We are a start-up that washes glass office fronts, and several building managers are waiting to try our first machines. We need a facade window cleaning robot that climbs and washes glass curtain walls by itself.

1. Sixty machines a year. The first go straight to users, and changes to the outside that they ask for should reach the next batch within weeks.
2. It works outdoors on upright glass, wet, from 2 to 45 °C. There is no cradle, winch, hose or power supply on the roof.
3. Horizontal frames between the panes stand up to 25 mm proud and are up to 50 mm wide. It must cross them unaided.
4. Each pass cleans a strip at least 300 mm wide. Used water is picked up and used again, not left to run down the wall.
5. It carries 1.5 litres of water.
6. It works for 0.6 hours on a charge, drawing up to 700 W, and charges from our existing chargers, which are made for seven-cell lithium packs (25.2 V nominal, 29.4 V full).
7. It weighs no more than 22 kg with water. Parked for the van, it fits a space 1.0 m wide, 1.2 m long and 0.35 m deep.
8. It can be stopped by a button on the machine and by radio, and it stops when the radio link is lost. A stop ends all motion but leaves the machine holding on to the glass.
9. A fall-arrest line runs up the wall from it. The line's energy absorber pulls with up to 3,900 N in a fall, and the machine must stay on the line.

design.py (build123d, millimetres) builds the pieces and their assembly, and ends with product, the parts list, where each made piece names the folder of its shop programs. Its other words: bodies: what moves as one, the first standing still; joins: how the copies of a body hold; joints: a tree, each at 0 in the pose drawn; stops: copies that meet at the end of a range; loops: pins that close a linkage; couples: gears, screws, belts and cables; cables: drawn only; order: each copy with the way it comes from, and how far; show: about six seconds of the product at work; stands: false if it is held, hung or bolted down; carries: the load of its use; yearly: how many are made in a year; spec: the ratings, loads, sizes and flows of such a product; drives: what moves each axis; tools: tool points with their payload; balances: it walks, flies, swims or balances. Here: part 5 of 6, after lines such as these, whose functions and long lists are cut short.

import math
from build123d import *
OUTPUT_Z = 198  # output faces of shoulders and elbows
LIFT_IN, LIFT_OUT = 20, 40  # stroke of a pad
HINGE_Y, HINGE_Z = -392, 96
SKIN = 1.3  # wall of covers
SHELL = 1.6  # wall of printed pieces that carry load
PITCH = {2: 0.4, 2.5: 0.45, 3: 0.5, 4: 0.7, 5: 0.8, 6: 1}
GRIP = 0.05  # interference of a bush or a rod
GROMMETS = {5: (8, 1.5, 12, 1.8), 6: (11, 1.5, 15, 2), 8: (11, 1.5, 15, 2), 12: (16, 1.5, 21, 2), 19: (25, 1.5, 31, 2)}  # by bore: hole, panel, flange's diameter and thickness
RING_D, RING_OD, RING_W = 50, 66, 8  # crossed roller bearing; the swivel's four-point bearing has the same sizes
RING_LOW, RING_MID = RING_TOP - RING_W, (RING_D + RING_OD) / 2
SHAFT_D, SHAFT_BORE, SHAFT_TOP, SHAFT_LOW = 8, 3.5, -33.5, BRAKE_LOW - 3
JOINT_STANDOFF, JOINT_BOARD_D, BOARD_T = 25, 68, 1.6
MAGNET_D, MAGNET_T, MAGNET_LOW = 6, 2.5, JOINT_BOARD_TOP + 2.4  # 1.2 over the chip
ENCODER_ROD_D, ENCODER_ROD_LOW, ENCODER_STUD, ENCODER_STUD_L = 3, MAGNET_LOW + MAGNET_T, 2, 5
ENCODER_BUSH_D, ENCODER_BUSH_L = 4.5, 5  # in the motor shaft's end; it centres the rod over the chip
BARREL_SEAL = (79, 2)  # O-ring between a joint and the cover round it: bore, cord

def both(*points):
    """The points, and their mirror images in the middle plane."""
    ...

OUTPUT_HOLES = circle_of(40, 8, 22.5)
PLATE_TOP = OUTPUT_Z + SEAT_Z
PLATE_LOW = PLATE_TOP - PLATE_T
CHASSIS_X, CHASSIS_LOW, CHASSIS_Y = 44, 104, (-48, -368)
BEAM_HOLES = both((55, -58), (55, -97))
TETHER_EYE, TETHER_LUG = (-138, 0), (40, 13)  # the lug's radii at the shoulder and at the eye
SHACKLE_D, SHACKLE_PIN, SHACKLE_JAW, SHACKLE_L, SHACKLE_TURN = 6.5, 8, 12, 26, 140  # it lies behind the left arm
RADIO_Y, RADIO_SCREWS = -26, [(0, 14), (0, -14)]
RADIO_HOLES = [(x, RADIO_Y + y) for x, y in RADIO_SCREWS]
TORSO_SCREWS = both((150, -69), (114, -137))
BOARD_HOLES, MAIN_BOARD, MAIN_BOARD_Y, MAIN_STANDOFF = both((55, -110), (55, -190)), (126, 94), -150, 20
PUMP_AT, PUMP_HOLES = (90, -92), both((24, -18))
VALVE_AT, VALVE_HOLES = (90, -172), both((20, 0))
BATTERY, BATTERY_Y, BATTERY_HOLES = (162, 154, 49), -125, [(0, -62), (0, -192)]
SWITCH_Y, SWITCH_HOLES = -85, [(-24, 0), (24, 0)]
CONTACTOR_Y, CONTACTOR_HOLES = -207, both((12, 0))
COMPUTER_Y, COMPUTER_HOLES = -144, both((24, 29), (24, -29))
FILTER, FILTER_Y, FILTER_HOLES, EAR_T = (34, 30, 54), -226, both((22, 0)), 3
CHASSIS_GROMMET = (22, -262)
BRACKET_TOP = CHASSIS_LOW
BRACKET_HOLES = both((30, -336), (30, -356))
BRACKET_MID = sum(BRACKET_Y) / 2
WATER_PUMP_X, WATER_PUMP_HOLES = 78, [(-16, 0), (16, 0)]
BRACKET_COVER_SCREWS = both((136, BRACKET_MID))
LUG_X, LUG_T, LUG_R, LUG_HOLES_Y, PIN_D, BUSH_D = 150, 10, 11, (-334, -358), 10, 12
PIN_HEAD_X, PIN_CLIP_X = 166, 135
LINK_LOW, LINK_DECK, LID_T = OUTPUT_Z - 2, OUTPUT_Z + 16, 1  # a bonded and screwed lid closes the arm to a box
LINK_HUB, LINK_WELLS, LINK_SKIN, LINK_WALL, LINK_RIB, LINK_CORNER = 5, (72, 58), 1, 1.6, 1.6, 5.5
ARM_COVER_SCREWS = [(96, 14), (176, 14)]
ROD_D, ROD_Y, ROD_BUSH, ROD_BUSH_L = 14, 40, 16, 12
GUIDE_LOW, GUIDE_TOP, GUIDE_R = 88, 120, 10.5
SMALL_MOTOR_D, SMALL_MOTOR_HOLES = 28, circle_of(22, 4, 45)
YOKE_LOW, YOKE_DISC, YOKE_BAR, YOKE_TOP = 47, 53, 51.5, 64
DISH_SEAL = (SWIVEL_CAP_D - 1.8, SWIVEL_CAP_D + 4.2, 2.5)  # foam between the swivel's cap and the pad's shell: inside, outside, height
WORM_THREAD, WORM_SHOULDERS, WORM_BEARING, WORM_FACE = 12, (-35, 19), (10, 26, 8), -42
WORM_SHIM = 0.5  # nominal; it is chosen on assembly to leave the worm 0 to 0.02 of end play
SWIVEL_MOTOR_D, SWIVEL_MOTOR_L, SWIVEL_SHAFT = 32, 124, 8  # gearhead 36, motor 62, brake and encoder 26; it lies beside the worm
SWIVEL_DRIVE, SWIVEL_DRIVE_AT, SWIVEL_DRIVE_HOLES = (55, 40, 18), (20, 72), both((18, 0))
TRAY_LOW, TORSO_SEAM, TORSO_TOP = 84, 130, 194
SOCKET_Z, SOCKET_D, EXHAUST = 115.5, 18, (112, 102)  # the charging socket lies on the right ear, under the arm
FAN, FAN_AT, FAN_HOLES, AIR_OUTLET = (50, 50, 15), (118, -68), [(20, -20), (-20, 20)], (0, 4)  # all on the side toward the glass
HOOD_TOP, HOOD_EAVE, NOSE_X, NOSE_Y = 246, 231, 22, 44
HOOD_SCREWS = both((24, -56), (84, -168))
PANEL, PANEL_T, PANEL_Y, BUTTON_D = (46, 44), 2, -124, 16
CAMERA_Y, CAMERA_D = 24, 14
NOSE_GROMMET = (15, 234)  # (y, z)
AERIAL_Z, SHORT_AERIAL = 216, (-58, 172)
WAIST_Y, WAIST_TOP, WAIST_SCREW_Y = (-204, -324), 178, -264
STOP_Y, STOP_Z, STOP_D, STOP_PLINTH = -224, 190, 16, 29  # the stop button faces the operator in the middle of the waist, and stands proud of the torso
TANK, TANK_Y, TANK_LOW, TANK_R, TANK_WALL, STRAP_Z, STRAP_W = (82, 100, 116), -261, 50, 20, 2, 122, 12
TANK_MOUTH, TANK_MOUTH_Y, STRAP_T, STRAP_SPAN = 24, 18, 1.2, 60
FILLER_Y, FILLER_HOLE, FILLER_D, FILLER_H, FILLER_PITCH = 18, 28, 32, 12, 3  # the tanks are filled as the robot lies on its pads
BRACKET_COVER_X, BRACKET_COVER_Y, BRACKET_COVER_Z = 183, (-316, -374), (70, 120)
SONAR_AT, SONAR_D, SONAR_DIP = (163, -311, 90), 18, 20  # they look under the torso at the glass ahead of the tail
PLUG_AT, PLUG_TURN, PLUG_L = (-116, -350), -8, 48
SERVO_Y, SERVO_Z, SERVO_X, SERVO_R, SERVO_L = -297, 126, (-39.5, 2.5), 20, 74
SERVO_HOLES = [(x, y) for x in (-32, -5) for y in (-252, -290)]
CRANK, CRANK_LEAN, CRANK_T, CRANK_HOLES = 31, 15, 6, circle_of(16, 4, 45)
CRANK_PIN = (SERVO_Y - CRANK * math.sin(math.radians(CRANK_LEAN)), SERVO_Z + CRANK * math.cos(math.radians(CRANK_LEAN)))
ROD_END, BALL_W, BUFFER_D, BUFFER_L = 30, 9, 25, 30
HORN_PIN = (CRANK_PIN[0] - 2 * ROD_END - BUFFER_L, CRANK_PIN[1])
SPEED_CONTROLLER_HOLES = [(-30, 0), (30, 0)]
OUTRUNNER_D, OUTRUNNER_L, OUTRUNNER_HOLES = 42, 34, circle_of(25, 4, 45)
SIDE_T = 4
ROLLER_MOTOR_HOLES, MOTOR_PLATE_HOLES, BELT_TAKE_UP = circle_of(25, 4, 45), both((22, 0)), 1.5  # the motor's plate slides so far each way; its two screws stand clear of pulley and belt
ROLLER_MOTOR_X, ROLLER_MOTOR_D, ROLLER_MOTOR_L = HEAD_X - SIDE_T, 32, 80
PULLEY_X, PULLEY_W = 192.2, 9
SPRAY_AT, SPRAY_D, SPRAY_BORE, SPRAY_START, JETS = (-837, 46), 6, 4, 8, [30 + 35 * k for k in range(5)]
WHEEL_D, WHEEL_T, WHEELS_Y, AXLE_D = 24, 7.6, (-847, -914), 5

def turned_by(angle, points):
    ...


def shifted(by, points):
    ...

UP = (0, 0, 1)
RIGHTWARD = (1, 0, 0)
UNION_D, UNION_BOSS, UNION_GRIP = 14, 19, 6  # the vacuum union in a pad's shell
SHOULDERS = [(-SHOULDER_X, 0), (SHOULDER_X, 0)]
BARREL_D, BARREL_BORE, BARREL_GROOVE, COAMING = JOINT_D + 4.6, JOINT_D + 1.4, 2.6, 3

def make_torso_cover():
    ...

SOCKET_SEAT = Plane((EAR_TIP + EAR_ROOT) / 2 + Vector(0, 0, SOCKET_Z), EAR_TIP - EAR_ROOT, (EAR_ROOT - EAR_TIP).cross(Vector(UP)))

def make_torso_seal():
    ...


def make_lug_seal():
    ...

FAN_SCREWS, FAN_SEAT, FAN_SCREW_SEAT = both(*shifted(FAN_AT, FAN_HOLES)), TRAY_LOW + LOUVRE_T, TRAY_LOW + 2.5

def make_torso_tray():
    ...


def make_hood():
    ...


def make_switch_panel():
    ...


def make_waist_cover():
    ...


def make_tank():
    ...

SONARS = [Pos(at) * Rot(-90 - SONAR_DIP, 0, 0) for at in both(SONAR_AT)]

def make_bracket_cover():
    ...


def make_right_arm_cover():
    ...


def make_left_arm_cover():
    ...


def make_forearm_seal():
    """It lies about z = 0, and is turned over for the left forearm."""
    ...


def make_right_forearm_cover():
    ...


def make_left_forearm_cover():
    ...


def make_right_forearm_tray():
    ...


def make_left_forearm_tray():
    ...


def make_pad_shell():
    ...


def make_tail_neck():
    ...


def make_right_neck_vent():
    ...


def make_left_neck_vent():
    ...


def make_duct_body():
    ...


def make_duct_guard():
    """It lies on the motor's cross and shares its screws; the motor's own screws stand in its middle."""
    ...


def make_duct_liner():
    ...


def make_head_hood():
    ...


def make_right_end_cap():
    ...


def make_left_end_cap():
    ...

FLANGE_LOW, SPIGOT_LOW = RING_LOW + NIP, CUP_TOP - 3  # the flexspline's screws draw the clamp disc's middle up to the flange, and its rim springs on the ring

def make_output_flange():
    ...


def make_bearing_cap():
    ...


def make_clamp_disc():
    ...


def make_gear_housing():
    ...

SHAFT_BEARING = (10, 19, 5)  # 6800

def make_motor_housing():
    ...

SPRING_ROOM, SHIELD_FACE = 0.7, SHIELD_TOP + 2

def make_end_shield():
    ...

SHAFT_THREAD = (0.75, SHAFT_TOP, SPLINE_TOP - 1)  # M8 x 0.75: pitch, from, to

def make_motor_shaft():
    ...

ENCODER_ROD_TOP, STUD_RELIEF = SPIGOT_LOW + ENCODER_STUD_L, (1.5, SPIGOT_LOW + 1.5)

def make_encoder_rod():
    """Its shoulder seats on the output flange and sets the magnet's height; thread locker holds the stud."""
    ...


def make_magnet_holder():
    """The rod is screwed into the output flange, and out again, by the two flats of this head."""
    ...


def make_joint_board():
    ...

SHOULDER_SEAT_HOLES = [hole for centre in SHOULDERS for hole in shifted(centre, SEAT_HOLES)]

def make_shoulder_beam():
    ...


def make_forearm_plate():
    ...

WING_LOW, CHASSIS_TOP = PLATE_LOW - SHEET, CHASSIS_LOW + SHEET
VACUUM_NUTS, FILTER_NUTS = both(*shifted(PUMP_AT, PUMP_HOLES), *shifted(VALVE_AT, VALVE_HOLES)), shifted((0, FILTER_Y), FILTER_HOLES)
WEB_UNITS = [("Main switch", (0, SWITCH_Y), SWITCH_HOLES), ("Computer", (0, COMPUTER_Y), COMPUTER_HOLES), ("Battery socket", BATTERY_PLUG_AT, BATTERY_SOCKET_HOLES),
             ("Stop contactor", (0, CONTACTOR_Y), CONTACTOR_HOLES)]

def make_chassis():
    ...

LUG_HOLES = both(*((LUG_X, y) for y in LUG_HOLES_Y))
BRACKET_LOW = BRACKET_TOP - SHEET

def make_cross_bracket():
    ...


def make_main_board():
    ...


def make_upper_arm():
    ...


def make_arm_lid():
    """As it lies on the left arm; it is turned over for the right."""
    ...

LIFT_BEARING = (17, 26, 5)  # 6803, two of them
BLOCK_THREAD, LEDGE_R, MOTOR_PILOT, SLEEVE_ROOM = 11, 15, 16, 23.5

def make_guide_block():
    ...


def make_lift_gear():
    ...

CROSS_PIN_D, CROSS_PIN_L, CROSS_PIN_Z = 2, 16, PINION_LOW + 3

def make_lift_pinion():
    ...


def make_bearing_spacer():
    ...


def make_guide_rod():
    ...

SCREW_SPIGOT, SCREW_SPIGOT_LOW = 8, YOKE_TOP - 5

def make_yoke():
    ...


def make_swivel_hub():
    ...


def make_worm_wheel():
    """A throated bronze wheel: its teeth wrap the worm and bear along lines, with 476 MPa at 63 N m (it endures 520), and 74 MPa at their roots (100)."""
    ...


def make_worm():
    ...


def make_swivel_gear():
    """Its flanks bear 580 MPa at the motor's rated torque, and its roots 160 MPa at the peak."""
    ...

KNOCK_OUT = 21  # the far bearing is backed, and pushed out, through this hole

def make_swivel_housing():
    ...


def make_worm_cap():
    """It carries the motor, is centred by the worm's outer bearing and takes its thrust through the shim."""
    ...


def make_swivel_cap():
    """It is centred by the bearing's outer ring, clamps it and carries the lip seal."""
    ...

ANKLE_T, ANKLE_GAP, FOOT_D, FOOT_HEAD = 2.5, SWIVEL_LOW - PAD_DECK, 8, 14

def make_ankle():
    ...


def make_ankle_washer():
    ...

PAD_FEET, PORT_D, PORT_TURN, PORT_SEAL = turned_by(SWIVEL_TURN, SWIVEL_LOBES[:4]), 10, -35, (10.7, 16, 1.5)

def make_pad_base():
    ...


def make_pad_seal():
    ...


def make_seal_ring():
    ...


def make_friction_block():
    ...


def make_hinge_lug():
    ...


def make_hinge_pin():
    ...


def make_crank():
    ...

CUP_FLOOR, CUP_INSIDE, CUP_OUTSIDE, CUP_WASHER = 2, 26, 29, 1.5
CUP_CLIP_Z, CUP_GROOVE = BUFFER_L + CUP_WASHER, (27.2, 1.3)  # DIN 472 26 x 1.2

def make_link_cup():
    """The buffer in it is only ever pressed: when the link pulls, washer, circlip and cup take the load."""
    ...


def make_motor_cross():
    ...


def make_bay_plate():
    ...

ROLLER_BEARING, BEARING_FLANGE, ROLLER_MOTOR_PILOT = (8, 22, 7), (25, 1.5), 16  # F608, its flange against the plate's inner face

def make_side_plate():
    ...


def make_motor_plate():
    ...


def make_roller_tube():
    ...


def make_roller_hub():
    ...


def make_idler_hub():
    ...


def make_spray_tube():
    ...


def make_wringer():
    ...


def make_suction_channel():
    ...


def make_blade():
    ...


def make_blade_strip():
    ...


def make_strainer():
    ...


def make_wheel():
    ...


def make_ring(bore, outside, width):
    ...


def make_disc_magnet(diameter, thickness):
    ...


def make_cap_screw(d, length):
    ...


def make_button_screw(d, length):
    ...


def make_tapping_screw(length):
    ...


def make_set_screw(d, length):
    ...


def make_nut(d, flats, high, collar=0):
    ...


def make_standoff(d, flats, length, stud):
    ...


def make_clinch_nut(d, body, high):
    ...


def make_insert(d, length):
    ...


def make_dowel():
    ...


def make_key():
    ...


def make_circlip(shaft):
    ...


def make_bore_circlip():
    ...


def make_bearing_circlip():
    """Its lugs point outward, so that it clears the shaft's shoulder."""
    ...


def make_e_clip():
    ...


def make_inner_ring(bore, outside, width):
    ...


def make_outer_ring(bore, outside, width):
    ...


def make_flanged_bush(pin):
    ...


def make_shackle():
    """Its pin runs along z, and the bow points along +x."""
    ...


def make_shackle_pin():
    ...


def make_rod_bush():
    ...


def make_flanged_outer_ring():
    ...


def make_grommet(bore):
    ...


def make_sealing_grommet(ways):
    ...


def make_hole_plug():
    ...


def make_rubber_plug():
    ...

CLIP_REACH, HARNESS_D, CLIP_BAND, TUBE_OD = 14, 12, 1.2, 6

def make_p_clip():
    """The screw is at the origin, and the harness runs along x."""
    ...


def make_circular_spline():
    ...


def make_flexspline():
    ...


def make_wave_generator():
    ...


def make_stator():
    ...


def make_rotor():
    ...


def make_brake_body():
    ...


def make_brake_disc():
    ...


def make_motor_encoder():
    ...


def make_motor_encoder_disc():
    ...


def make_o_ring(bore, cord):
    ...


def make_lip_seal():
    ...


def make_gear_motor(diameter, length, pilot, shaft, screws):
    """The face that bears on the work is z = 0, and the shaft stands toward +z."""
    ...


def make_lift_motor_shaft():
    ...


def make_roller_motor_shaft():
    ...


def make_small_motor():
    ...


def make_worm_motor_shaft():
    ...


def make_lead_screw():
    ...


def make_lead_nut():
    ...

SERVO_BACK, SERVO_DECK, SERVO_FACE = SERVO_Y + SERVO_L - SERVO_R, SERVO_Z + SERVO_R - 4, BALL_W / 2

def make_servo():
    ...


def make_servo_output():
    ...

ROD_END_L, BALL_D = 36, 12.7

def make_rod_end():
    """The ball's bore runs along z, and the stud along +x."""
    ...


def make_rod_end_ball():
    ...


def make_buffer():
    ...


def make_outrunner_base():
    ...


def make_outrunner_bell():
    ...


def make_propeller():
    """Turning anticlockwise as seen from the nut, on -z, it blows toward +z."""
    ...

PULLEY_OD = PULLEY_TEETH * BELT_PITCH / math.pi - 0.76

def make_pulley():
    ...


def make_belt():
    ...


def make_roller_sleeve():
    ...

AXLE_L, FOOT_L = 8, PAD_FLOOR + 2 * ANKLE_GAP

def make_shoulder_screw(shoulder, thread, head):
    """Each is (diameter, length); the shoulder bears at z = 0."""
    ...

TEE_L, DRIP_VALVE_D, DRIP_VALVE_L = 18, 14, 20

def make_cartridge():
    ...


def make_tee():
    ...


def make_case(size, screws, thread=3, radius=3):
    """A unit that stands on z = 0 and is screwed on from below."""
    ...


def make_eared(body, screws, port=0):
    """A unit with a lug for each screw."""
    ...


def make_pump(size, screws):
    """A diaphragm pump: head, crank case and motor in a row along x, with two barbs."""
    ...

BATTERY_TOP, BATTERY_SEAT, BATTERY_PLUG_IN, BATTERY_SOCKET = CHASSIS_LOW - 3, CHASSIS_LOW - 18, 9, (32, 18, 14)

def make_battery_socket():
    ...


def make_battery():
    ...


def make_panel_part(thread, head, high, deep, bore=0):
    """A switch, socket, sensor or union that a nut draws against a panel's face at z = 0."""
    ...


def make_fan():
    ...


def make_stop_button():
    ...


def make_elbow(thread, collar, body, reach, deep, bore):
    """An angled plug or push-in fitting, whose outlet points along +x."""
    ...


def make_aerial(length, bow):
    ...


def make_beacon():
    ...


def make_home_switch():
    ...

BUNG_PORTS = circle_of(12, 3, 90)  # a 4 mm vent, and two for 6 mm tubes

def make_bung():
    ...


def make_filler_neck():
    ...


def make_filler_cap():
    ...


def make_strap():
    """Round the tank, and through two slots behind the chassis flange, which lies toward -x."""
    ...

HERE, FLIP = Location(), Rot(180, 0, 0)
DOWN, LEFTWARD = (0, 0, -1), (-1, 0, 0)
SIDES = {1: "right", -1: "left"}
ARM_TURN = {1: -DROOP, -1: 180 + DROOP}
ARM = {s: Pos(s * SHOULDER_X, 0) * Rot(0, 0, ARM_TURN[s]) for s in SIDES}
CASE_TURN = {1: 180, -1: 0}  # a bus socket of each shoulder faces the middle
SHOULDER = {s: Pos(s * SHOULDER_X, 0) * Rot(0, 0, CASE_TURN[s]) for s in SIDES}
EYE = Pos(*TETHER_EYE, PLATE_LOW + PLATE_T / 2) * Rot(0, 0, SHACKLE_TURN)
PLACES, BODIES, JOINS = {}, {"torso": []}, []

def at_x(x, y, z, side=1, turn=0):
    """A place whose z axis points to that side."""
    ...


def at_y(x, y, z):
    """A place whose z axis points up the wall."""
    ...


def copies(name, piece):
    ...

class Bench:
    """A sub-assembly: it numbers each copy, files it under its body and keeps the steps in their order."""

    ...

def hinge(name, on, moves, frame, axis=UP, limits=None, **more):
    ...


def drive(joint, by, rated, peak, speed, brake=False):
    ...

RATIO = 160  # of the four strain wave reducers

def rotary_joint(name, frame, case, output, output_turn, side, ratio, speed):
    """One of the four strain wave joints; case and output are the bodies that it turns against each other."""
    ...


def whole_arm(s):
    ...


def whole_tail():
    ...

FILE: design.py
def tail_hinge(robot):
    """Cross bracket and servo on the chassis; then the tail, its pins and its link."""
    bracket = robot.aside("cross bracket", clear=150)
    channel = bracket.put("Cross bracket")
    bracket.several("Clinch nut M5", BRACKET_HOLES, BRACKET_LOW, True, join=(channel, "press"))
    bracket.put("Grommet 12", Pos(*PLUG_AT, BRACKET_TOP), join=(channel, "snap"))
    for s in SIDES:
        lug = bracket.put("Hinge lug", Pos(s * LUG_X, 0), DOWN)
        bracket.put("Hinge bush", at_x(s * (LUG_X + LUG_T / 2), HINGE_Y, HINGE_Z, s), join=(lug, "press"))
        bracket.put("Water pump", Pos(s * WATER_PUMP_X, BRACKET_MID, BRACKET_LOW) * Rot(0, 0, 90 - 90 * s) * FLIP)
    bracket.several("Cap screw M5x10", LUG_HOLES, BRACKET_TOP)
    bracket.several("Button screw M3x6", both(*shifted((WATER_PUMP_X, BRACKET_MID), WATER_PUMP_HOLES)), BRACKET_TOP)
    robot.take(bracket, DOWN)
    robot.several("Button screw M5x8", BRACKET_HOLES, CHASSIS_TOP)
    servo, axis = robot.aside("servo", clear=100), at_x(SERVO_FACE, SERVO_Y, SERVO_Z, 1, 90 + CRANK_LEAN)
    by = [servo.copy("Tail servo"), servo.copy("Tail servo output", axis, "crank")]
    servo.step(by, UP)
    servo.put("Crank", axis, body="crank")
    servo.several("Cap screw M3x12", CRANK_HOLES, CRANK_T, base=axis, body="crank")
    robot.take(servo)
    robot.several("Button screw M4x8", SERVO_HOLES, CHASSIS_LOW, True)
    lid = robot.aside("bracket cover", clear=100)
    lid.put("Bracket cover")
    for seat in SONARS:
        lid.panel_part("Frame sensor", "Panel nut M18", seat, SKIN)
    lid.panel_part("Tail plug", "Panel nut M16", Pos(*PLUG_AT, BRACKET_COVER_Z[1]) * Rot(0, 0, PLUG_TURN), SKIN)
    robot.take(lid)
    robot.several("Tapping screw 2.9x9.5", BRACKET_COVER_SCREWS, BRACKET_LOW, True)
    robot.take(whole_tail(), (0, -1, 0))
    for s in SIDES:
        pin = robot.put("Hinge pin", at_x(s * PIN_HEAD_X, HINGE_Y, HINGE_Z, s), body="tail")
        robot.put("E-clip", at_x(s * PIN_CLIP_X, HINGE_Y, HINGE_Z, s, 90), LEFTWARD, "tail", (pin, "snap"))
    link = robot.aside("link", body="link", clear=100)
    floor = at_y(0, CRANK_PIN[0] - ROD_END, CRANK_PIN[1]) * FLIP
    cup = link.put("Link cup", floor)
    link.put("Link buffer", floor)
    link.put("Link washer", floor * Pos(0, 0, BUFFER_L))
    link.put("Link circlip", floor * Pos(0, 0, CUP_CLIP_Z), join=(cup, "snap"))
    for pin, turn, body, under_nut in ((HORN_PIN, 0, "tail", CUP_WASHER), (CRANK_PIN, 180, "crank", CUP_FLOOR)):
        end, place = link.aside(f"{body} end"), at_x(0, *pin, 1, turn)
        end.unit(["Rod end", "Rod end ball"], ["link", body], place)
        end.put("Thin nut M6", place * at_x(ROD_END - under_nut - 3.2, 0, 0))
        link.take(end, (0, -math.cos(math.radians(turn)), 0))
    robot.take(link)
    for pin, length, (left, right), body in ((HORN_PIN, 30, (-BALL_W / 2 - 6.5, BALL_W / 2 + 6.5), "tail"), (CRANK_PIN, 25, (-BALL_W / 2, BALL_W / 2 + CRANK_T), "crank")):
        robot.put(f"Cap screw M6x{length}", at_x(left, *pin, -1), body=body)
        robot.put("Lock nut M6", at_x(right, *pin), body=body)
    hinge("crank", "torso", "crank", axis, DOWN)
    hinge("link", "crank", "link", at_x(0, *CRANK_PIN), DOWN)
    drive("tail", by, 19, 38, 20, True)  # crank and horn gear the servo down 1.9 times at the least

def whole_robot():
    robot = Bench("robot", HERE, "torso", 350)
    chassis = robot.put("Chassis")
    robot.several("Clinch nut M5", BEAM_HOLES, WING_LOW, True, join=(chassis, "press"))
    robot.several("Clinch nut M5", BATTERY_HOLES, CHASSIS_TOP, join=(chassis, "press"))
    robot.several("Clinch nut M3", VACUUM_NUTS, PLATE_LOW, join=(chassis, "press"))
    robot.several("Clinch nut M3", FILTER_NUTS, CHASSIS_TOP, join=(chassis, "press"))
    robot.put("Grommet 19", Pos(*CHASSIS_GROMMET, CHASSIS_TOP), join=(chassis, "snap"))
    for piece, at, points in WEB_UNITS:
        robot.put(piece, Pos(*at, CHASSIS_TOP))
        robot.several("Button screw M3x6", shifted(at, points), CHASSIS_LOW, True)
    robot.put("Water filter", Pos(0, FILTER_Y, CHASSIS_LOW) * FLIP)
    robot.several("Button screw M3x8", FILTER_NUTS, CHASSIS_LOW - EAR_T, True)
    for s in SIDES:
        robot.put("Vacuum pump", Pos(s * PUMP_AT[0], PUMP_AT[1], WING_LOW) * Rot(0, 0, 90) * FLIP)
        robot.put("Valve block", Pos(s * VALVE_AT[0], VALVE_AT[1], WING_LOW) * FLIP)
    robot.several("Button screw M3x8", VACUUM_NUTS, WING_LOW - EAR_T, True)
    arms = {s: whole_arm(s) for s in SIDES}
    beam = robot.aside("shoulder beam", clear=200)
    plate = beam.put("Shoulder beam", Pos(0, 0, PLATE_LOW))
    beam.put("Lug seal", way=LEFTWARD, join=(plate, "glue"))
    beam.put("Eye bush", Pos(*TETHER_EYE, PLATE_TOP), join=(plate, "press"))
    beam.put("Shackle", EYE, RIGHTWARD)
    beam.put("Shackle pin", EYE)
    for s, side in SIDES.items():
        beam.take(rotary_joint(f"{side} shoulder", SHOULDER[s], "torso", f"{side} arm", ARM_TURN[s] - CASE_TURN[s], s, -RATIO, 45))
    beam.several("Cap screw M3x25", SHOULDER_SEAT_HOLES, PLATE_LOW, True)
    beam.put("Radio", Pos(0, RADIO_Y, PLATE_TOP))
    beam.several("Cap screw M3x12", RADIO_HOLES, PLATE_LOW, True)
    robot.take(beam)
    robot.several("Cap screw M5x14", BEAM_HOLES, PLATE_TOP)
    robot.several("Board standoff", BOARD_HOLES, PLATE_LOW)
    robot.several("Lock nut M3", BOARD_HOLES, WING_LOW, True)
    robot.put("Main board", Pos(0, MAIN_BOARD_Y, PLATE_LOW + MAIN_STANDOFF))
    robot.several("Button screw M3x6", BOARD_HOLES, PLATE_LOW + MAIN_STANDOFF + BOARD_T)
    tail_hinge(robot)
    waist = robot.aside("waist cover", clear=100)
    lid = waist.put("Waist cover")
    waist.panel_part("Stop button", "Panel nut M16", Pos(0, STOP_Y, STOP_Z), 2 * SHELL)
    robot.take(waist)
    robot.several("Button screw M4x10", [(-5, WAIST_SCREW_Y)], SERVO_Z + SERVO_R + 3)
    robot.several("Hole plug", [(-5, WAIST_SCREW_Y)], WAIST_TOP, join=(lid, "snap"))
    for s, side in SIDES.items():
        vessel = robot.aside(f"{side} tank", Pos(s * (CHASSIS_X + TANK[0] / 2), TANK_Y, TANK_LOW))
        tank = vessel.put("Tank")
        bung = vessel.put("Tank bung", Pos(0, TANK_MOUTH_Y), DOWN, join=(tank, "press"))
        vessel.put("Filler neck", Pos(0, FILLER_Y, TANK[2]), join=(tank, "weld"))
        vessel.put("Filler cap", Pos(0, FILLER_Y, TANK[2]))
        if s > 0:  # only the left tank is vented
            vessel.put("Tube plug", Pos(0, TANK_MOUTH_Y) * Pos(*BUNG_PORTS[0], -5) * FLIP, join=(bung, "press"))
        robot.take(vessel)
        strap = robot.put("Tank strap", vessel.frame * Rot(0, 0, 90 - 90 * s) * Pos(0, 0, STRAP_Z - TANK_LOW - STRAP_W / 2), join=(tank, "tie"), in_place="tied")
        JOINS.append([strap, chassis, "tie"])  # its buckle draws it tight
    lower = robot.aside("tray", clear=100)
    tray = lower.put("Torso tray")
    lower.several("Insert M3", TORSO_SCREWS, WING_LOW, join=(tray, "press"))
    for s in SIDES:
        lower.put("Fan", Pos(s * FAN_AT[0], FAN_AT[1], FAN_SEAT))
    lower.several("Cap screw M3x25", FAN_SCREWS, FAN_SCREW_SEAT, True)
    lower.several("Lock nut M3", FAN_SCREWS, FAN_SEAT + FAN[2])
    lower.panel_part("Charging socket", "Panel nut M18", SOCKET_SEAT.location, SKIN, UP, 15)
    lower.put("Torso seal", join=(tray, "glue"))
    robot.take(lower, DOWN)
    upper = robot.aside("cover")
    cover = upper.put("Torso cover")
    upper.several("Barrel seal", SHOULDERS, TORSO_TOP - SKIN - BARREL_GROOVE / 2, join=(cover, "snap"))
    upper.several("Insert M3", HOOD_SCREWS, TORSO_TOP, join=(cover, "press"))
    upper.panel_part("Short aerial", "Panel nut M6", at_y(SHORT_AERIAL[0], 46, SHORT_AERIAL[1]), 3)
    robot.take(upper)
    robot.several("Cap screw M3x10", TORSO_SCREWS, PLATE_LOW + 2.5)
    robot.several("Hole plug", TORSO_SCREWS, TORSO_TOP, join=(cover, "snap"))
    for s, side in SIDES.items():
        body = f"{side} arm"
        robot.take(arms[s])
        robot.several("Cap screw M4x12", OUTPUT_HOLES, OUTPUT_Z + LINK_HUB, base=ARM[s], body=body)
        robot.put(f"{side.capitalize()} arm cover", ARM[s], body=body)
        robot.several("Tapping screw 2.9x9.5", [(x, s * y) for x, y in ARM_COVER_SCREWS], LINK_DECK, True, ARM[s], body)
    top = robot.aside("hood", clear=150)
    hood = top.put("Hood")
    top.put("Switch panel", Pos(0, PANEL_Y, HOOD_TOP - 3), join=(hood, "glue"))
    top.panel_part("Power button", "Panel nut M16", Pos(0, PANEL_Y - 4, HOOD_TOP - 1), 2)
    top.panel_part("Camera", "Panel nut M14", Pos(0, CAMERA_Y, HOOD_TOP), SKIN)
    top.panel_part("Long aerial", "Panel nut M6", at_y(0, NOSE_Y, AERIAL_Z), SKIN)
    for s in SIDES:
        top.put("Two-way grommet" if s > 0 else "Three-way grommet", at_x(NOSE_X if s > 0 else GROMMETS[12][1] - NOSE_X, *NOSE_GROMMET), (0, 0, s), join=(hood, "snap"))
    robot.take(top)
    robot.several("Cap screw M3x6", HOOD_SCREWS, TORSO_TOP + 2)
    robot.put("Battery", way=DOWN)
    robot.several("Cap screw M5x25", BATTERY_HOLES, BATTERY_SEAT, True)
    return robot.steps


ORDER = whole_robot()

if __name__ == "__main__":
    assembly = Compound(children=[
        *copies("Torso cover", make_torso_cover()),  # Torso cover
        *copies("Torso tray", make_torso_tray()),  # Torso tray
        *copies("Hood", make_hood()),  # Hood
        *copies("Waist cover", make_waist_cover()),  # Waist cover
        *copies("Bracket cover", make_bracket_cover()),  # Bracket cover
        *copies("Right arm cover", make_right_arm_cover()),  # Right arm cover
        *copies("Left arm cover", make_left_arm_cover()),  # Left arm cover
        *copies("Right forearm cover", make_right_forearm_cover()),  # Right forearm cover
        *copies("Left forearm cover", make_left_forearm_cover()),  # Left forearm cover
        *copies("Right forearm tray", make_right_forearm_tray()),  # Right forearm tray
        *copies("Left forearm tray", make_left_forearm_tray()),  # Left forearm tray
        *copies("Tail neck", make_tail_neck()),  # Tail neck
        *copies("Duct body", make_duct_body()),  # Duct body
        *copies("Head hood", make_head_hood()),  # Head hood
        *copies("Right end cap", make_right_end_cap()),  # Right end cap
        *copies("Left end cap", make_left_end_cap()),  # Left end cap
        *copies("Pad shell", make_pad_shell()),  # Pad shell
        *copies("Duct liner", make_duct_liner()),  # Duct liner
        *copies("Duct guard", make_duct_guard()),  # Duct guard
        *copies("Right neck vent", make_right_neck_vent()),  # Right neck vent
        *copies("Left neck vent", make_left_neck_vent()),  # Left neck vent
        *copies("Switch panel", make_switch_panel()),  # Switch panel
        *copies("Tank", make_tank()),  # Tank
        *copies("Chassis", make_chassis()),  # Chassis
        *copies("Cross bracket", make_cross_bracket()),  # Cross bracket
        *copies("Shoulder beam", make_shoulder_beam()),  # Shoulder beam
        *copies("Upper arm", make_upper_arm()),  # Upper arm
        *copies("Arm lid", make_arm_lid()),  # Arm lid
        *copies("Forearm plate", make_forearm_plate()),  # Forearm plate
        *copies("Main board", make_main_board()),  # Main board
        *copies("Output flange", make_output_flange()),  # Output flange
        *copies("Bearing cap", make_bearing_cap()),  # Bearing cap
        *copies("Clamp disc", make_clamp_disc()),  # Clamp disc
        *copies("Gear housing", make_gear_housing()),  # Gear housing
        *copies("Motor housing", make_motor_housing()),  # Motor housing
        *copies("End shield", make_end_shield()),  # End shield
        *copies("Motor shaft", make_motor_shaft()),  # Motor shaft
        *copies("Encoder rod", make_encoder_rod()),  # Encoder rod
        *copies("Magnet holder", make_magnet_holder()),  # Magnet holder
        *copies("Joint board", make_joint_board()),  # Joint board
        *copies("Circular spline", make_circular_spline()),  # Circular spline
        *copies("Flexspline", make_flexspline()),  # Flexspline
        *copies("Wave generator", make_wave_generator()),  # Wave generator
        *copies("Output bearing inner ring", make_ring(RING_D, RING_MID - 0.1, RING_W)),  # Output bearing inner ring
        *copies("Output bearing outer ring", make_ring(RING_MID + 0.1, RING_OD, RING_W)),  # Output bearing outer ring
        *copies("Lip seal", make_lip_seal()),  # Lip seal
        *copies("Stator", make_stator()),  # Stator
        *copies("Rotor", make_rotor()),  # Rotor
        *copies("Brake", make_brake_body()),  # Brake
        *copies("Brake disc", make_brake_disc()),  # Brake disc
        *copies("Shaft bearing inner ring", make_inner_ring(*SHAFT_BEARING)),  # Shaft bearing inner ring
        *copies("Shaft bearing outer ring", make_outer_ring(*SHAFT_BEARING)),  # Shaft bearing outer ring
        *copies("Wave spring", make_ring(15, SHAFT_BEARING[1] - 0.3, SPRING_ROOM)),  # Wave spring
        *copies("Bearing circlip", make_bearing_circlip()),  # Bearing circlip
        *copies("Key", make_key()),  # Key
        *copies("Shaft nut", make_nut(8, 13, 4)),  # Shaft nut
        *copies("Dowel", make_dowel()),  # Dowel
        *copies("Motor encoder", make_motor_encoder()),  # Motor encoder
        *copies("Motor encoder disc", make_motor_encoder_disc()),  # Motor encoder disc
        *copies("Joint encoder magnet", make_disc_magnet(MAGNET_D, MAGNET_T)),  # Joint encoder magnet
        *copies("Encoder bush", make_ring(ENCODER_ROD_D + 2 * GRIP, ENCODER_BUSH_D + GRIP, ENCODER_BUSH_L)),  # Encoder bush
        *copies("Barrel seal", make_o_ring(*BARREL_SEAL)),  # Barrel seal
        *copies("Joint standoff", make_standoff(2.5, 4.5, JOINT_STANDOFF, 4)),  # Joint standoff
        *copies("Guide block", make_guide_block()),  # Guide block
        *copies("Lift gear", make_lift_gear()),  # Lift gear
        *copies("Lift pinion", make_lift_pinion()),  # Lift pinion
        *copies("Bearing spacer", make_bearing_spacer()),  # Bearing spacer
        *copies("Guide rod", make_guide_rod()),  # Guide rod
        *copies("Yoke", make_yoke()),  # Yoke
        *copies("Lift bearing inner ring", make_inner_ring(*LIFT_BEARING)),  # Lift bearing inner ring
        *copies("Lift bearing outer ring", make_outer_ring(*LIFT_BEARING)),  # Lift bearing outer ring
        *copies("Rod bush", make_rod_bush()),  # Rod bush
        *copies("Lead screw", make_lead_screw()),  # Lead screw
        *copies("Lead nut", make_lead_nut()),  # Lead nut
        *copies("Lift motor", make_small_motor()),  # Lift motor
        *copies("Lift motor shaft", make_lift_motor_shaft()),  # Lift motor shaft
        *copies("Sleeve circlip", make_circlip(LIFT_BEARING[0])),  # Sleeve circlip
        *copies("Rod circlip", make_circlip(ROD_D)),  # Rod circlip
        *copies("Bumper", make_ring(ROD_D + 0.1, 20, GUIDE_LOW - LIFT_IN - YOKE_TOP)),  # Bumper
        *copies("Home switch", make_home_switch()),  # Home switch
        *copies("Swivel housing", make_swivel_housing()),  # Swivel housing
        *copies("Swivel hub", make_swivel_hub()),  # Swivel hub
        *copies("Worm wheel", make_worm_wheel()),  # Worm wheel
        *copies("Worm", make_worm()),  # Worm
        *copies("Worm cap", make_worm_cap()),  # Worm cap
        *copies("Swivel gear", make_swivel_gear()),  # Swivel gear
        *copies("Worm shim", make_ring(KNOCK_OUT, WORM_BEARING[1] - 0.1, WORM_SHIM)),  # Worm shim
        *copies("Swivel cap", make_swivel_cap()),  # Swivel cap
        *copies("Ankle", make_ankle()),  # Ankle
        *copies("Ankle washer", make_ankle_washer()),  # Ankle washer
        *copies("Pad base", make_pad_base()),  # Pad base
        *copies("Pad seal", make_pad_seal()),  # Pad seal
        *copies("Seal ring", make_seal_ring()),  # Seal ring
        *copies("Friction block", make_friction_block()),  # Friction block
        *copies("Swivel bearing inner ring", make_ring(RING_D, RING_MID - 0.1, RING_W)),  # Swivel bearing inner ring
        *copies("Swivel bearing outer ring", make_ring(RING_MID + 0.1, RING_OD, RING_W)),  # Swivel bearing outer ring
        *copies("Worm bearing inner ring", make_inner_ring(*WORM_BEARING)),  # Worm bearing inner ring
        *copies("Worm bearing outer ring", make_outer_ring(*WORM_BEARING)),  # Worm bearing outer ring
        *copies("Swivel motor", make_gear_motor(SWIVEL_MOTOR_D, SWIVEL_MOTOR_L, MOTOR_PILOT, SWIVEL_SHAFT, SMALL_MOTOR_HOLES)),  # Swivel motor
        *copies("Swivel motor shaft", make_worm_motor_shaft()),  # Swivel motor shaft
        *copies("Swivel drive", make_case(SWIVEL_DRIVE, SWIVEL_DRIVE_HOLES)),  # Swivel drive
        *copies("Swivel magnet", make_disc_magnet(6, 3)),  # Swivel magnet
        *copies("Swivel sensor", make_case((20, 20, 3.5), [])),  # Swivel sensor
        *copies("Ankle screw", make_shoulder_screw((FOOT_D, FOOT_L), (5, 8), (FOOT_HEAD, 2.5))),  # Ankle screw
        *copies("Bonded seal", make_ring(*PORT_SEAL)),  # Bonded seal
        *copies("Vacuum port", make_elbow(PORT_D, 16.5, 11, 16, 6.5, TUBE_OD)),  # Vacuum port
        *copies("Pad fitting", make_panel_part(UNION_D, 17.5, 10, 14, TUBE_OD + 0.1)),  # Pad fitting
        *copies("Pad socket", make_panel_part(UNION_D, 17, 14, 11)),  # Pad socket
        *copies("Pad sensor", make_panel_part(UNION_D, 17, 3, 6.5)),  # Pad sensor
        *copies("Vacuum sensor", make_panel_part(PORT_D, 16.5, 10, 6.5)),  # Vacuum sensor
        *copies("Dish seal", make_ring(*DISH_SEAL)),  # Dish seal
        *copies("Hinge lug", make_hinge_lug()),  # Hinge lug
        *copies("Hinge pin", make_hinge_pin()),  # Hinge pin
        *copies("Crank", make_crank()),  # Crank
        *copies("Link cup", make_link_cup()),  # Link cup
        *copies("Motor cross", make_motor_cross()),  # Motor cross
        *copies("Bay plate", make_bay_plate()),  # Bay plate
        *copies("Hinge bush", make_flanged_bush(PIN_D)),  # Hinge bush
        *copies("E-clip", make_e_clip()),  # E-clip
        *copies("Tail servo", make_servo()),  # Tail servo
        *copies("Tail servo output", make_servo_output()),  # Tail servo output
        *copies("Rod end", make_rod_end()),  # Rod end
        *copies("Rod end ball", make_rod_end_ball()),  # Rod end ball
        *copies("Link buffer", make_buffer()),  # Link buffer
        *copies("Link washer", make_ring(6.4, BUFFER_D, CUP_WASHER)),  # Link washer
        *copies("Link circlip", make_bore_circlip()),  # Link circlip
        *copies("Propeller motor", make_outrunner_base()),  # Propeller motor
        *copies("Propeller motor bell", make_outrunner_bell()),  # Propeller motor bell
        *copies("Propeller", make_propeller()),  # Propeller
        *copies("Speed controller", make_case((76, 34, 12), SPEED_CONTROLLER_HOLES)),  # Speed controller
        *copies("Side plate", make_side_plate()),  # Side plate
        *copies("Motor plate", make_motor_plate()),  # Motor plate
        *copies("Roller tube", make_roller_tube()),  # Roller tube
        *copies("Roller hub", make_roller_hub()),  # Roller hub
        *copies("Idler hub", make_idler_hub()),  # Idler hub
        *copies("Spray tube", make_spray_tube()),  # Spray tube
        *copies("Suction channel", make_suction_channel()),  # Suction channel
        *copies("Blade", make_blade()),  # Blade
        *copies("Wringer", make_wringer()),  # Wringer
        *copies("Sump strainer", make_strainer()),  # Sump strainer
        *copies("Blade strip", make_blade_strip()),  # Blade strip
        *copies("Wheel", make_wheel()),  # Wheel
        *copies("Roller bearing inner ring", make_inner_ring(*ROLLER_BEARING)),  # Roller bearing inner ring
        *copies("Roller bearing outer ring", make_flanged_outer_ring()),  # Roller bearing outer ring
        *copies("Roller sleeve", make_roller_sleeve()),  # Roller sleeve
        *copies("Roller motor", make_gear_motor(ROLLER_MOTOR_D, ROLLER_MOTOR_L, ROLLER_MOTOR_PILOT, ROLLER_BEARING[0], ROLLER_MOTOR_HOLES)),  # Roller motor
        *copies("Roller motor shaft", make_roller_motor_shaft()),  # Roller motor shaft
        *copies("Pulley", make_pulley()),  # Pulley
        *copies("Belt", make_belt()),  # Belt
        *copies("Wheel axle", make_shoulder_screw((AXLE_D, AXLE_L), (4, SIDE_T), (9, 4))),  # Wheel axle
        *copies("Spray tee", make_tee()),  # Spray tee
        *copies("Drip valve", make_elbow(SPRAY_D, 11, DRIP_VALVE_D, DRIP_VALVE_L, TEE_L - SPRAY_START, TUBE_OD)),  # Drip valve
        *copies("Tube cartridge", make_cartridge()),  # Tube cartridge
        *copies("Tube plug", make_rubber_plug()),  # Tube plug
        *copies("Battery", make_battery()),  # Battery
        *copies("Battery socket", make_battery_socket()),  # Battery socket
        *copies("Main switch", make_case((60, 24, 22), SWITCH_HOLES)),  # Main switch
        *copies("Stop contactor", make_case((38, 20, 24), CONTACTOR_HOLES)),  # Stop contactor
        *copies("Computer", make_case((56, 85, 22), COMPUTER_HOLES)),  # Computer
        *copies("Radio", make_case((30, 40, 12), RADIO_SCREWS)),  # Radio
        *copies("Fan", make_fan()),  # Fan
        *copies("Valve block", make_eared(make_case((30, 44, 28), []), VALVE_HOLES, TUBE_OD)),  # Valve block
        *copies("Water filter", make_eared(make_case(FILTER, []), FILTER_HOLES)),  # Water filter
        *copies("Vacuum pump", make_eared(make_pump((64, 38, 32), []), turned_by(-90, PUMP_HOLES))),  # Vacuum pump
        *copies("Water pump", make_pump((54, 32, 28), WATER_PUMP_HOLES)),  # Water pump
        *copies("Tank bung", make_bung()),  # Tank bung
        *copies("Filler neck", make_filler_neck()),  # Filler neck
        *copies("Filler cap", make_filler_cap()),  # Filler cap
        *copies("Tank strap", make_strap()),  # Tank strap
        *copies("Power button", make_panel_part(BUTTON_D, 18, 3, 18)),  # Power button
        *copies("Stop button", make_stop_button()),  # Stop button
        *copies("Camera", make_panel_part(CAMERA_D, 17, 3, 12)),  # Camera
        *copies("Charging socket", make_panel_part(SOCKET_D, 24, 6, 16)),  # Charging socket
        *copies("Frame sensor", make_panel_part(SONAR_D, 24, 22, 8)),  # Frame sensor
        *copies("Tail plug", make_elbow(16, 20, 22, PLUG_L, 8, 10)),  # Tail plug
        *copies("Long aerial", make_aerial(78, -18)),  # Long aerial
        *copies("Short aerial", make_aerial(42, 0)),  # Short aerial
        *copies("Beacon", make_beacon()),  # Beacon
        *copies("Grommet 5", make_grommet(5)),  # Grommet 5
        *copies("Grommet 6", make_grommet(6)),  # Grommet 6
        *copies("Grommet 8", make_grommet(8)),  # Grommet 8
        *copies("Grommet 12", make_grommet(12)),  # Grommet 12
        *copies("Grommet 19", make_grommet(19)),  # Grommet 19
        *copies("Two-way grommet", make_sealing_grommet(2)),  # Two-way grommet
        *copies("Three-way grommet", make_sealing_grommet(3)),  # Three-way grommet
        *copies("Torso seal", make_torso_seal()),  # Torso seal
        *copies("Forearm seal", make_forearm_seal()),  # Forearm seal
        *copies("Lug seal", make_lug_seal()),  # Lug seal
        *copies("Harness clip", make_p_clip()),  # Harness clip
        *copies("Hole plug", make_hole_plug()),  # Hole plug
        *copies("Eye bush", make_flanged_bush(SHACKLE_PIN)),  # Eye bush
        *copies("Shackle", make_shackle()),  # Shackle
        *copies("Shackle pin", make_shackle_pin()),  # Shackle pin
        *copies("Cap screw M2.5x8", make_cap_screw(2.5, 8)),  # Cap screw M2.5x8
        *copies("Cap screw M2.5x20", make_cap_screw(2.5, 20)),  # Cap screw M2.5x20
        *copies("Cap screw M3x6", make_cap_screw(3, 6)),  # Cap screw M3x6
        *copies("Cap screw M3x10", make_cap_screw(3, 10)),  # Cap screw M3x10
        *copies("Cap screw M3x12", make_cap_screw(3, 12)),  # Cap screw M3x12
        *copies("Cap screw M3x16", make_cap_screw(3, 16)),  # Cap screw M3x16
        *copies("Cap screw M3x25", make_cap_screw(3, 25)),  # Cap screw M3x25
        *copies("Cap screw M4x12", make_cap_screw(4, 12)),  # Cap screw M4x12
        *copies("Cap screw M4x16", make_cap_screw(4, 16)),  # Cap screw M4x16
        *copies("Cap screw M5x10", make_cap_screw(5, 10)),  # Cap screw M5x10
        *copies("Cap screw M5x14", make_cap_screw(5, 14)),  # Cap screw M5x14
        *copies("Cap screw M5x16", make_cap_screw(5, 16)),  # Cap screw M5x16
        *copies("Cap screw M5x25", make_cap_screw(5, 25)),  # Cap screw M5x25
        *copies("Cap screw M6x25", make_cap_screw(6, 25)),  # Cap screw M6x25
        *copies("Cap screw M6x30", make_cap_screw(6, 30)),  # Cap screw M6x30
        *copies("Button screw M3x6", make_button_screw(3, 6)),  # Button screw M3x6
        *copies("Button screw M3x8", make_button_screw(3, 8)),  # Button screw M3x8
        *copies("Button screw M4x8", make_button_screw(4, 8)),  # Button screw M4x8
        *copies("Button screw M4x10", make_button_screw(4, 10)),  # Button screw M4x10
        *copies("Button screw M5x8", make_button_screw(5, 8)),  # Button screw M5x8
        *copies("Black screw M3x6", make_button_screw(3, 6)),  # Black screw M3x6
        *copies("Black screw M3x8", make_button_screw(3, 8)),  # Black screw M3x8
        *copies("Sealing screw M3x6", make_button_screw(3, 6)),  # Sealing screw M3x6
        *copies("Tapping screw 2.9x9.5", make_tapping_screw(9.5)),  # Tapping screw 2.9x9.5
        *copies("Tapping screw 2.9x13", make_tapping_screw(13)),  # Tapping screw 2.9x13
        *copies("Spring pin", make_ring(1.2, CROSS_PIN_D + GRIP, CROSS_PIN_L)),  # Spring pin
        *copies("Set screw M3x8", make_set_screw(3, 8)),  # Set screw M3x8
        *copies("Lock nut M3", make_nut(3, 5.5, 2.4, 1.6)),  # Lock nut M3
        *copies("Lock nut M6", make_nut(6, 10, 5.2, 1.8)),  # Lock nut M6
        *copies("Thin nut M6", make_nut(6, 10, 3.2)),  # Thin nut M6
        *copies("Clinch nut M3", make_clinch_nut(3, 6.3, 1.5)),  # Clinch nut M3
        *copies("Clinch nut M5", make_clinch_nut(5, 8.7, 2)),  # Clinch nut M5
        *copies("Insert M3", make_insert(3, 4)),  # Insert M3
        *copies("Insert M4", make_insert(4, 6)),  # Insert M4
        *copies("Board standoff", make_standoff(3, 5.5, MAIN_STANDOFF, 6)),  # Board standoff
        *copies("Panel nut M6", make_nut(6, 8, 2)),  # Panel nut M6
        *copies("Panel nut M10", make_nut(10, 13, 3)),  # Panel nut M10
        *copies("Panel nut M14", make_nut(14, 16, 3)),  # Panel nut M14
        *copies("Panel nut M16", make_nut(16, 19, 3)),  # Panel nut M16
        *copies("Panel nut M18", make_nut(18, 21, 3)),  # Panel nut M18
    ])

# ================================================================ the product
AL_5052, AL_6061, AL_7075 = "aluminium 5052-H32", "aluminium 6061-T6", "aluminium 7075-T6"
REDUCER = "strain wave reducer, high-torque cup component set 20, 160 to 1, 52 N m rated, 120 N m peak"
JOINT_MOTOR = "frameless brushless motor 60 x 10, bore 33, 24 V, 0.12 N m/A, 0.5 N m rated, 1.4 N m peak"
BRAKE = "spring-applied brake 46 x 14, 24 V 5 W, 0.5 N m"
MOTOR_ENCODER = "inductive absolute ring encoder 46 x 8, 14 bit, 3.3 V, SPI, in a metal frame, with a push-on disc"
CROSSED_ROLLER = "slim crossed roller bearing 50 x 66 x 8"
FOUR_POINT = "thin four-point contact bearing 50 x 66 x 8, sealed"
ANGULAR_CONTACT = "angular contact bearing 7000, 40 degrees, sealed, 10 x 26 x 8"
FLANGED_BEARING = "flanged ball bearing F608-2RS, stainless, 8 x 22 x 7, flange 25 x 1.5"
LEAD_SCREW = "lead screw Tr10 x 2 x 93 with a machined end and a flanged nut"
LIFT_MOTOR = "brushless gear motor 28 mm, 24 V 30 W, 1100 rpm, 0.25 N m rated, 0.5 N m peak, cross-drilled shaft, with encoder and built-in CAN driver with a home switch input"
SWIVEL_MOTOR = "brushless planetary gear motor 32 x 124, 24 V 80 W, 380 rpm, 1.85 N m rated, 4.6 N m peak, cross-drilled shaft, with spring-applied brake of 3 N m at its shaft, and encoder"
SERVO = "geared servo actuator 24 V 30 W, 10 N m rated, 20 N m peak, with brake, absolute encoder and CAN"
ROD_END_M6 = "maintenance-free rod end, M6 male, bore 6, black"
SHACKLE = "forged D shackle 6.5 with an 8 mm screw pin, stainless, 5 kN working load, 25 kN breaking load"
OUTRUNNER = "brushless outrunner motor 42 x 34, 400 kV, 25 V 700 W, coated windings"
ROLLER_DRIVE = "planetary gear motor 32 mm, 24 V 30 W, 20 to 1, 300 rpm, 1 N m rated, 2 N m peak, sealed"


def made(material, finish, **more):
    return {"material": material, "finish": finish, **more}


def bought(what, material, finish, grams, **more):
    return {"bought": what, "material": material, "finish": finish, "grams": grams, **more}


def thread(male, d, pitch, start, end, at=(0, 0)):
    return {"male": male, "d": d, "pitch": pitch, "from": [*at, start], "to": [*at, end]}


def tapped_holes(points, d, mouth, depth):
    return [thread(False, d, PITCH[d], mouth, mouth + depth, point) for point in points]


PIECES = {
    # covers
    "Torso cover": made("PA12", "white paint"),
    "Torso tray": made("PA12", "white paint"),
    "Hood": made("PA12", "white paint"),
    "Waist cover": made("PA12", "white paint"),
    "Bracket cover": made("PA12", "white paint"),
    "Right arm cover": made("PA12", "white paint"),
    "Left arm cover": made("PA12", "white paint"),
    "Right forearm cover": made("PA12", "white paint"),
    "Left forearm cover": made("PA12", "white paint"),
    "Right forearm tray": made("PA12", "white paint"),

    "Left forearm tray": made("PA12", "white paint"),
    "Tail neck": made("PA12", "white paint"),
    "Duct body": made("PA12", "white paint"),
    "Head hood": made("PA12", "white paint"),
    "Right end cap": made("PA12", "white paint"),
    "Left end cap": made("PA12", "white paint"),
    "Pad shell": made("PA12", "black paint"),
    "Duct liner": made("PA12", "black paint"),
    "Duct guard": made("PA12", "black paint"),
    "Right neck vent": made("PA12", "black paint"),
    "Left neck vent": made("PA12", "black paint"),
    "Switch panel": made(AL_5052, "black anodised"),
    "Tank": made("HDPE", "light grey plastic"),
    # frames
    "Chassis": made(AL_5052, "aluminium"),
    "Cross bracket": made(AL_5052, "aluminium"),
    "Shoulder beam": made(AL_7075, "silver anodised"),
    "Upper arm": made(AL_7075, "black anodised"),
    "Arm lid": made(AL_7075, "black anodised"),
    "Forearm plate": made(AL_7075, "silver anodised"),
    "Main board": made("FR4", "green plastic"),
    # rotary joints
    "Output flange": made(AL_7075, "silver anodised", threads=tapped_holes([(0, 0)], ENCODER_STUD, SPIGOT_LOW, ENCODER_STUD_L + 1)),
    "Bearing cap": made(AL_6061, "black anodised"),
    "Clamp disc": made(AL_7075, "aluminium"),
    "Gear housing": made(AL_7075, "silver anodised"),
    "Motor housing": made(AL_6061, "aluminium"),
    "End shield": made(AL_6061, "aluminium"),
    "Motor shaft": made(AL_7075, "aluminium", threads=[thread(True, SHAFT_D, *SHAFT_THREAD)]),
    "Encoder rod": made("stainless steel 303", "stainless steel", threads=[thread(True, ENCODER_STUD, PITCH[ENCODER_STUD], ENCODER_ROD_TOP, STUD_RELIEF[1])]),
    "Magnet holder": made(AL_6061, "aluminium"),
    "Joint board": made("FR4", "green plastic"),
    "Circular spline": bought(REDUCER, "steel", "steel", 96),
    "Flexspline": bought(REDUCER, "steel", "steel", 52),
    "Wave generator": bought(REDUCER, "steel", "steel", 92),
    "Output bearing inner ring": bought(CROSSED_ROLLER, "bearing steel", "steel", 39),
    "Output bearing outer ring": bought(CROSSED_ROLLER, "bearing steel", "steel", 45),
    "Lip seal": bought("shaft seal 55 x 63 x 4, NBR", "rubber NBR", "black rubber", 4),
    "Stator": bought(JOINT_MOTOR, "electrical steel and copper", "copper", 138),
    "Rotor": bought(JOINT_MOTOR, "steel and magnets", "nickel", 53.6),
    "Brake": bought(BRAKE, "steel", "zinc steel", 88),
    "Brake disc": bought(BRAKE, "steel", "steel", 12),
    "Shaft bearing inner ring": {"bought": "BEARING 6800"},
    "Shaft bearing outer ring": {"bought": "BEARING 6800"},
    "Wave spring": bought("wave spring washer 15 x 18.7, 1.5 free height, for a 19 bearing", "spring steel", "blackened steel", 0.2, flexible=True),
    "Bearing circlip": bought("inverted bore circlip 19 x 1, groove 20 x 1.1", "spring steel", "blackened steel", 0.9, flexible=True),
    "Key": bought("round-ended parallel key 2 x 2 x 8", "steel C45", "steel", 0.2),
    "Shaft nut": {"bought": "ISO4035 M8x0.75"},
    "Dowel": {"bought": "ISO2338 3x8"},
    "Motor encoder": bought(MOTOR_ENCODER, "aluminium and FR4", "black anodised", 5),
    "Motor encoder disc": bought(MOTOR_ENCODER, "PA66 and FR4", "black plastic", 2),
    "Joint encoder magnet": bought("disc magnet 6 x 2.5, magnetised across", "neodymium", "nickel", 0.53),
    "Encoder bush": bought("plain sleeve bush 3 x 4.5 x 5, plastic", "filled PA6 with solid lubricant", "dark grey plastic", 0.06),
    "Barrel seal": {"bought": "ORING 79x2", "material": "rubber EPDM", "flexible": True},
    "Joint standoff": bought("male-female hexagon standoff M2.5 x 25 + 4, aluminium", "aluminium", "aluminium", 1, threads=[thread(True, 2.5, PITCH[2.5], 0, -4), thread(False, 2.5, PITCH[2.5], JOINT_STANDOFF, JOINT_STANDOFF - 8)]),
    # pad lifts
    "Guide block": made(AL_6061, "aluminium"),
    "Lift gear": made(AL_7075, "aluminium"),
    "Lift pinion": made("acetal (POM)", "white plastic"),
    "Bearing spacer": made(AL_6061, "aluminium"),
    "Guide rod": made(AL_7075, "dark grey anodised"),
    "Yoke": made(AL_7075, "black anodised"),
    "Lift bearing inner ring": {"bought": "BEARING 6803"},
    "Lift bearing outer ring": {"bought": "BEARING 6803"},
    "Rod bush": bought("flanged plain bush 14 x 16 x 12, flange 20 x 1, plastic", "filled PA6 with solid lubricant", "dark grey plastic", 0.9),
    "Lead screw": bought(LEAD_SCREW, "stainless steel", "stainless steel", 44, threads=[thread(False, 4, PITCH[4], SCREW_SPIGOT_LOW + 0.3, SCREW_SPIGOT_LOW + 13)]),
    "Lead nut": bought(LEAD_SCREW, "acetal", "white plastic", 5),
    "Lift motor": bought(LIFT_MOTOR, "steel", "black steel", 150, threads=tapped_holes(SMALL_MOTOR_HOLES, 3, 0, -6)),
    "Lift motor shaft": bought(LIFT_MOTOR, "steel", "steel", 6),
    "Sleeve circlip": bought("shaft circlip DIN 471 17 x 1, groove 16.2 x 1.1", "spring steel", "blackened steel", 0.8, flexible=True),
    "Rod circlip": bought("shaft circlip DIN 471 14 x 1, groove 13.4 x 1.1", "spring steel", "blackened steel", 0.7, flexible=True),
    "Bumper": bought("rubber buffer ring 14 x 20 x 4", "rubber NBR", "black rubber", 0.8),
    "Home switch": bought("inductive proximity switch, flat, 24 V", "PBT", "black plastic", 4),
    # swivels and pads
    "Swivel housing": made(AL_6061, "aluminium"),
    "Swivel hub": made(AL_7075, "aluminium"),
    "Worm wheel": bought("throated worm wheel, module 1.5, 38 teeth, for a single-start worm of 18, bronze CuSn12Ni, bore 20, four holes on 34", "bronze", "bronze", 120),
    "Worm": made("alloy steel 42CrMo4", "steel"),
    "Worm cap": made(AL_6061, "aluminium"),
    "Swivel gear": made("alloy steel 42CrMo4", "steel"),
    "Worm shim": bought("bearing shim ring 21 x 26, chosen from 0.3 to 0.9 in steps of 0.02", "spring steel", "steel", 0.7),
    "Swivel cap": made(AL_7075, "black anodised"),
    "Ankle": made("rubber EPDM", "black rubber"),
    "Ankle washer": made("rubber EPDM", "black rubber"),
    "Pad base": made(AL_7075, "silver anodised"),
    "Pad seal": made("rubber EPDM", "black rubber"),
    "Seal ring": made(AL_6061, "aluminium"),
    "Friction block": made("rubber NR", "black rubber"),
    "Swivel bearing inner ring": bought(FOUR_POINT, "bearing steel", "steel", 28.6),
    "Swivel bearing outer ring": bought(FOUR_POINT, "bearing steel", "steel", 33.8),
    "Worm bearing inner ring": bought(ANGULAR_CONTACT, "bearing steel", "steel", 6),
    "Worm bearing outer ring": bought(ANGULAR_CONTACT, "bearing steel", "steel", 13),
    "Swivel motor": bought(SWIVEL_MOTOR, "steel", "black steel", 420, threads=tapped_holes(SMALL_MOTOR_HOLES, 3, 0, -6)),
    "Swivel motor shaft": bought(SWIVEL_MOTOR, "steel", "steel", 10),
    "Swivel drive": bought("CAN servo drive 55 x 40 x 18, 24 V, 5 A rated, 15 A peak, with brake output, two encoder inputs, two analogue inputs, 5 V for sensors and keyed plugs, coated",
                           "aluminium and FR4", "black anodised", 40, threads=tapped_holes(SWIVEL_DRIVE_HOLES, 3, 0, 7)),
    "Swivel magnet": {"bought": "MAGNET 6x3"},
    "Swivel sensor": bought("absolute magnetic encoder module, 14 bit, 5 V, potted", "epoxy", "black plastic", 3),
    "Ankle screw": bought("low-head shoulder screw 8 x 6, M5 x 8, head 14 x 2.5, stainless", "stainless steel", "stainless steel", 6.3, threads=[thread(True, 5, PITCH[5], 0, -8)]),
    "Bonded seal": bought("bonded seal M10, 10.7 x 16 x 1.5, nitrile, 400 bar", "zinc steel", "zinc steel", 0.96),
    "Vacuum port": bought("push-in bulkhead elbow M10 x 1, 6 mm tube, with a strainer", "brass", "nickel", 10, threads=[thread(True, PORT_D, 1, 0, -6.5)]),
    "Pad fitting": bought("push-in bulkhead union M14 x 1, 6 mm tube", "brass", "nickel", 16, threads=[thread(True, UNION_D, 1, 0, -14)]),
    "Pad socket": bought("keyed panel connector M14 with its plug, 2 x 10 A and 2 signal poles, IP67, with a cable clamp", "PA66", "black plastic", 7, threads=[thread(True, UNION_D, 1, 0, -11)]),
    "Pad sensor": bought("time-of-flight distance sensor M14, 1 m, 5 V, analogue, IP67", "PBT", "black plastic", 4, threads=[thread(True, UNION_D, 1, 0, -6.5)]),
    "Vacuum sensor": bought("vacuum sensor M10 x 1, flush diaphragm, 0 to -100 kPa, 5 V", "PPS and stainless steel", "black plastic", 6, threads=[thread(True, PORT_D, 1, 0, -6.5)]),
    "Dish seal": bought("self-adhesive sealing strip 2.5 x 3, closed-cell EPDM foam, 285 long", "foam", "black rubber", 0.3),
    # tail
    "Hinge lug": made(AL_7075, "silver anodised"),
    "Hinge pin": made("stainless steel 303", "stainless steel"),
    "Crank": made(AL_7075, "silver anodised"),
    "Link cup": made(AL_6061, "black anodised"),
    "Motor cross": made(AL_7075, "black anodised"),
    "Bay plate": made(AL_5052, "aluminium"),
    "Hinge bush": bought("flanged plain bush 10 x 12 x 10, flange 18, plastic", "filled PA6 with solid lubricant", "dark grey plastic", 0.7),
    "E-clip": {"bought": "DIN6799 8", "flexible": True},
    "Tail servo": bought(SERVO, "aluminium", "black anodised", 290, threads=tapped_holes(SERVO_HOLES, 4, CHASSIS_TOP, 8) + tapped_holes([(-5, WAIST_SCREW_Y)], 4, SERVO_Z + SERVO_R, -9)),
    "Tail servo output": bought(SERVO, "steel", "steel", 25, threads=tapped_holes(CRANK_HOLES, 3, 0, -8)),
    "Rod end": bought(ROD_END_M6, "steel", "black steel", 13.6, threads=[{"male": True, "d": 6, "pitch": PITCH[6], "from": [ROD_END_L, 0, 0], "to": [14, 0, 0]}]),
    "Rod end ball": bought(ROD_END_M6, "bearing steel", "chrome", 5.4),
    "Link buffer": bought("rubber buffer mount 25 x 30 M6, two tapped holes", "rubber and steel", "black rubber", 32, threads=[thread(False, 6, PITCH[6], 0, 7), thread(False, 6, PITCH[6], BUFFER_L, BUFFER_L - 7)]),
    "Link washer": bought("large washer 6.4 x 25 x 1.5, stainless", "stainless steel", "stainless steel", 5.4),
    "Link circlip": bought("bore circlip DIN 472 26 x 1.2, groove 27.2 x 1.3, stainless", "stainless spring steel", "stainless steel", 1.6, flexible=True),
    "Propeller motor": bought(OUTRUNNER, "aluminium", "black anodised", 105, threads=tapped_holes(OUTRUNNER_HOLES, 3, 0, -6)),
    "Propeller motor bell": bought(OUTRUNNER, "steel", "black steel", 55, threads=[thread(True, 6, PITCH[6], -OUTRUNNER_L - 16, -OUTRUNNER_L - 6)]),
    "Propeller": bought("propeller 12 x 8 inch, two blades, carbon fibre, tips trimmed for the duct", "carbon fibre", "dark grey plastic", 22),
    "Speed controller": bought("brushless speed controller 40 A, 7S, sealed, with a heat sink", "aluminium", "black anodised", 55, threads=tapped_holes(SPEED_CONTROLLER_HOLES, 3, 0, 7)),
    # cleaning head
    "Side plate": made(AL_6061, "silver anodised"),
    "Motor plate": made(AL_6061, "silver anodised"),
    "Roller tube": made(AL_6061, "aluminium"),
    "Roller hub": made(AL_7075, "silver anodised"),
    "Idler hub": made(AL_7075, "dark grey anodised"),
    "Spray tube": made(AL_6061, "dark grey anodised"),
    "Suction channel": made("PA12", "grey plastic"),
    "Blade": bought("squeegee rubber 370 x 23.5 x 2, EPDM 60 Shore A, with a slit wiping edge and six punched holes", "rubber EPDM", "black rubber", 20),
    "Wringer": made(AL_6061, "dark grey anodised"),
    "Sump strainer": bought("push-in strainer 62 x 18 x 2, stainless mesh of 0.2 mm in a rubber frame", "rubber EPDM", "black rubber", 1.3),
    "Blade strip": made(AL_5052, "aluminium"),
    "Wheel": made("acetal (POM)", "black plastic"),
    "Roller bearing inner ring": bought(FLANGED_BEARING, "stainless steel", "stainless steel", 3.5),
    "Roller bearing outer ring": bought(FLANGED_BEARING, "stainless steel", "stainless steel", 9.5),
    "Roller sleeve": bought("microfibre roller sleeve 60 x 370, 32 core, with a hook-and-loop seam", "microfibre fabric", "light grey fabric", 70),
    "Roller motor": bought(ROLLER_DRIVE, "steel", "zinc steel", 230, threads=tapped_holes(ROLLER_MOTOR_HOLES, 3, 0, -6)),
    "Roller motor shaft": bought(ROLLER_DRIVE, "steel", "steel", 9),
    "Pulley": bought("timing pulley HTD 3M, 30 teeth, 6 mm belt, bore 8, hubless", "aluminium", "aluminium", 13, threads=[{"male": False, "d": 3, "pitch": PITCH[3], "from": [PULLEY_OD / 2, 0, PULLEY_W / 2], "to": [4, 0, PULLEY_W / 2]}]),
    "Belt": bought("timing belt HTD 3M, 6 wide, endless, 201 long, 67 teeth", "rubber", "black rubber", 3, flexible=True),
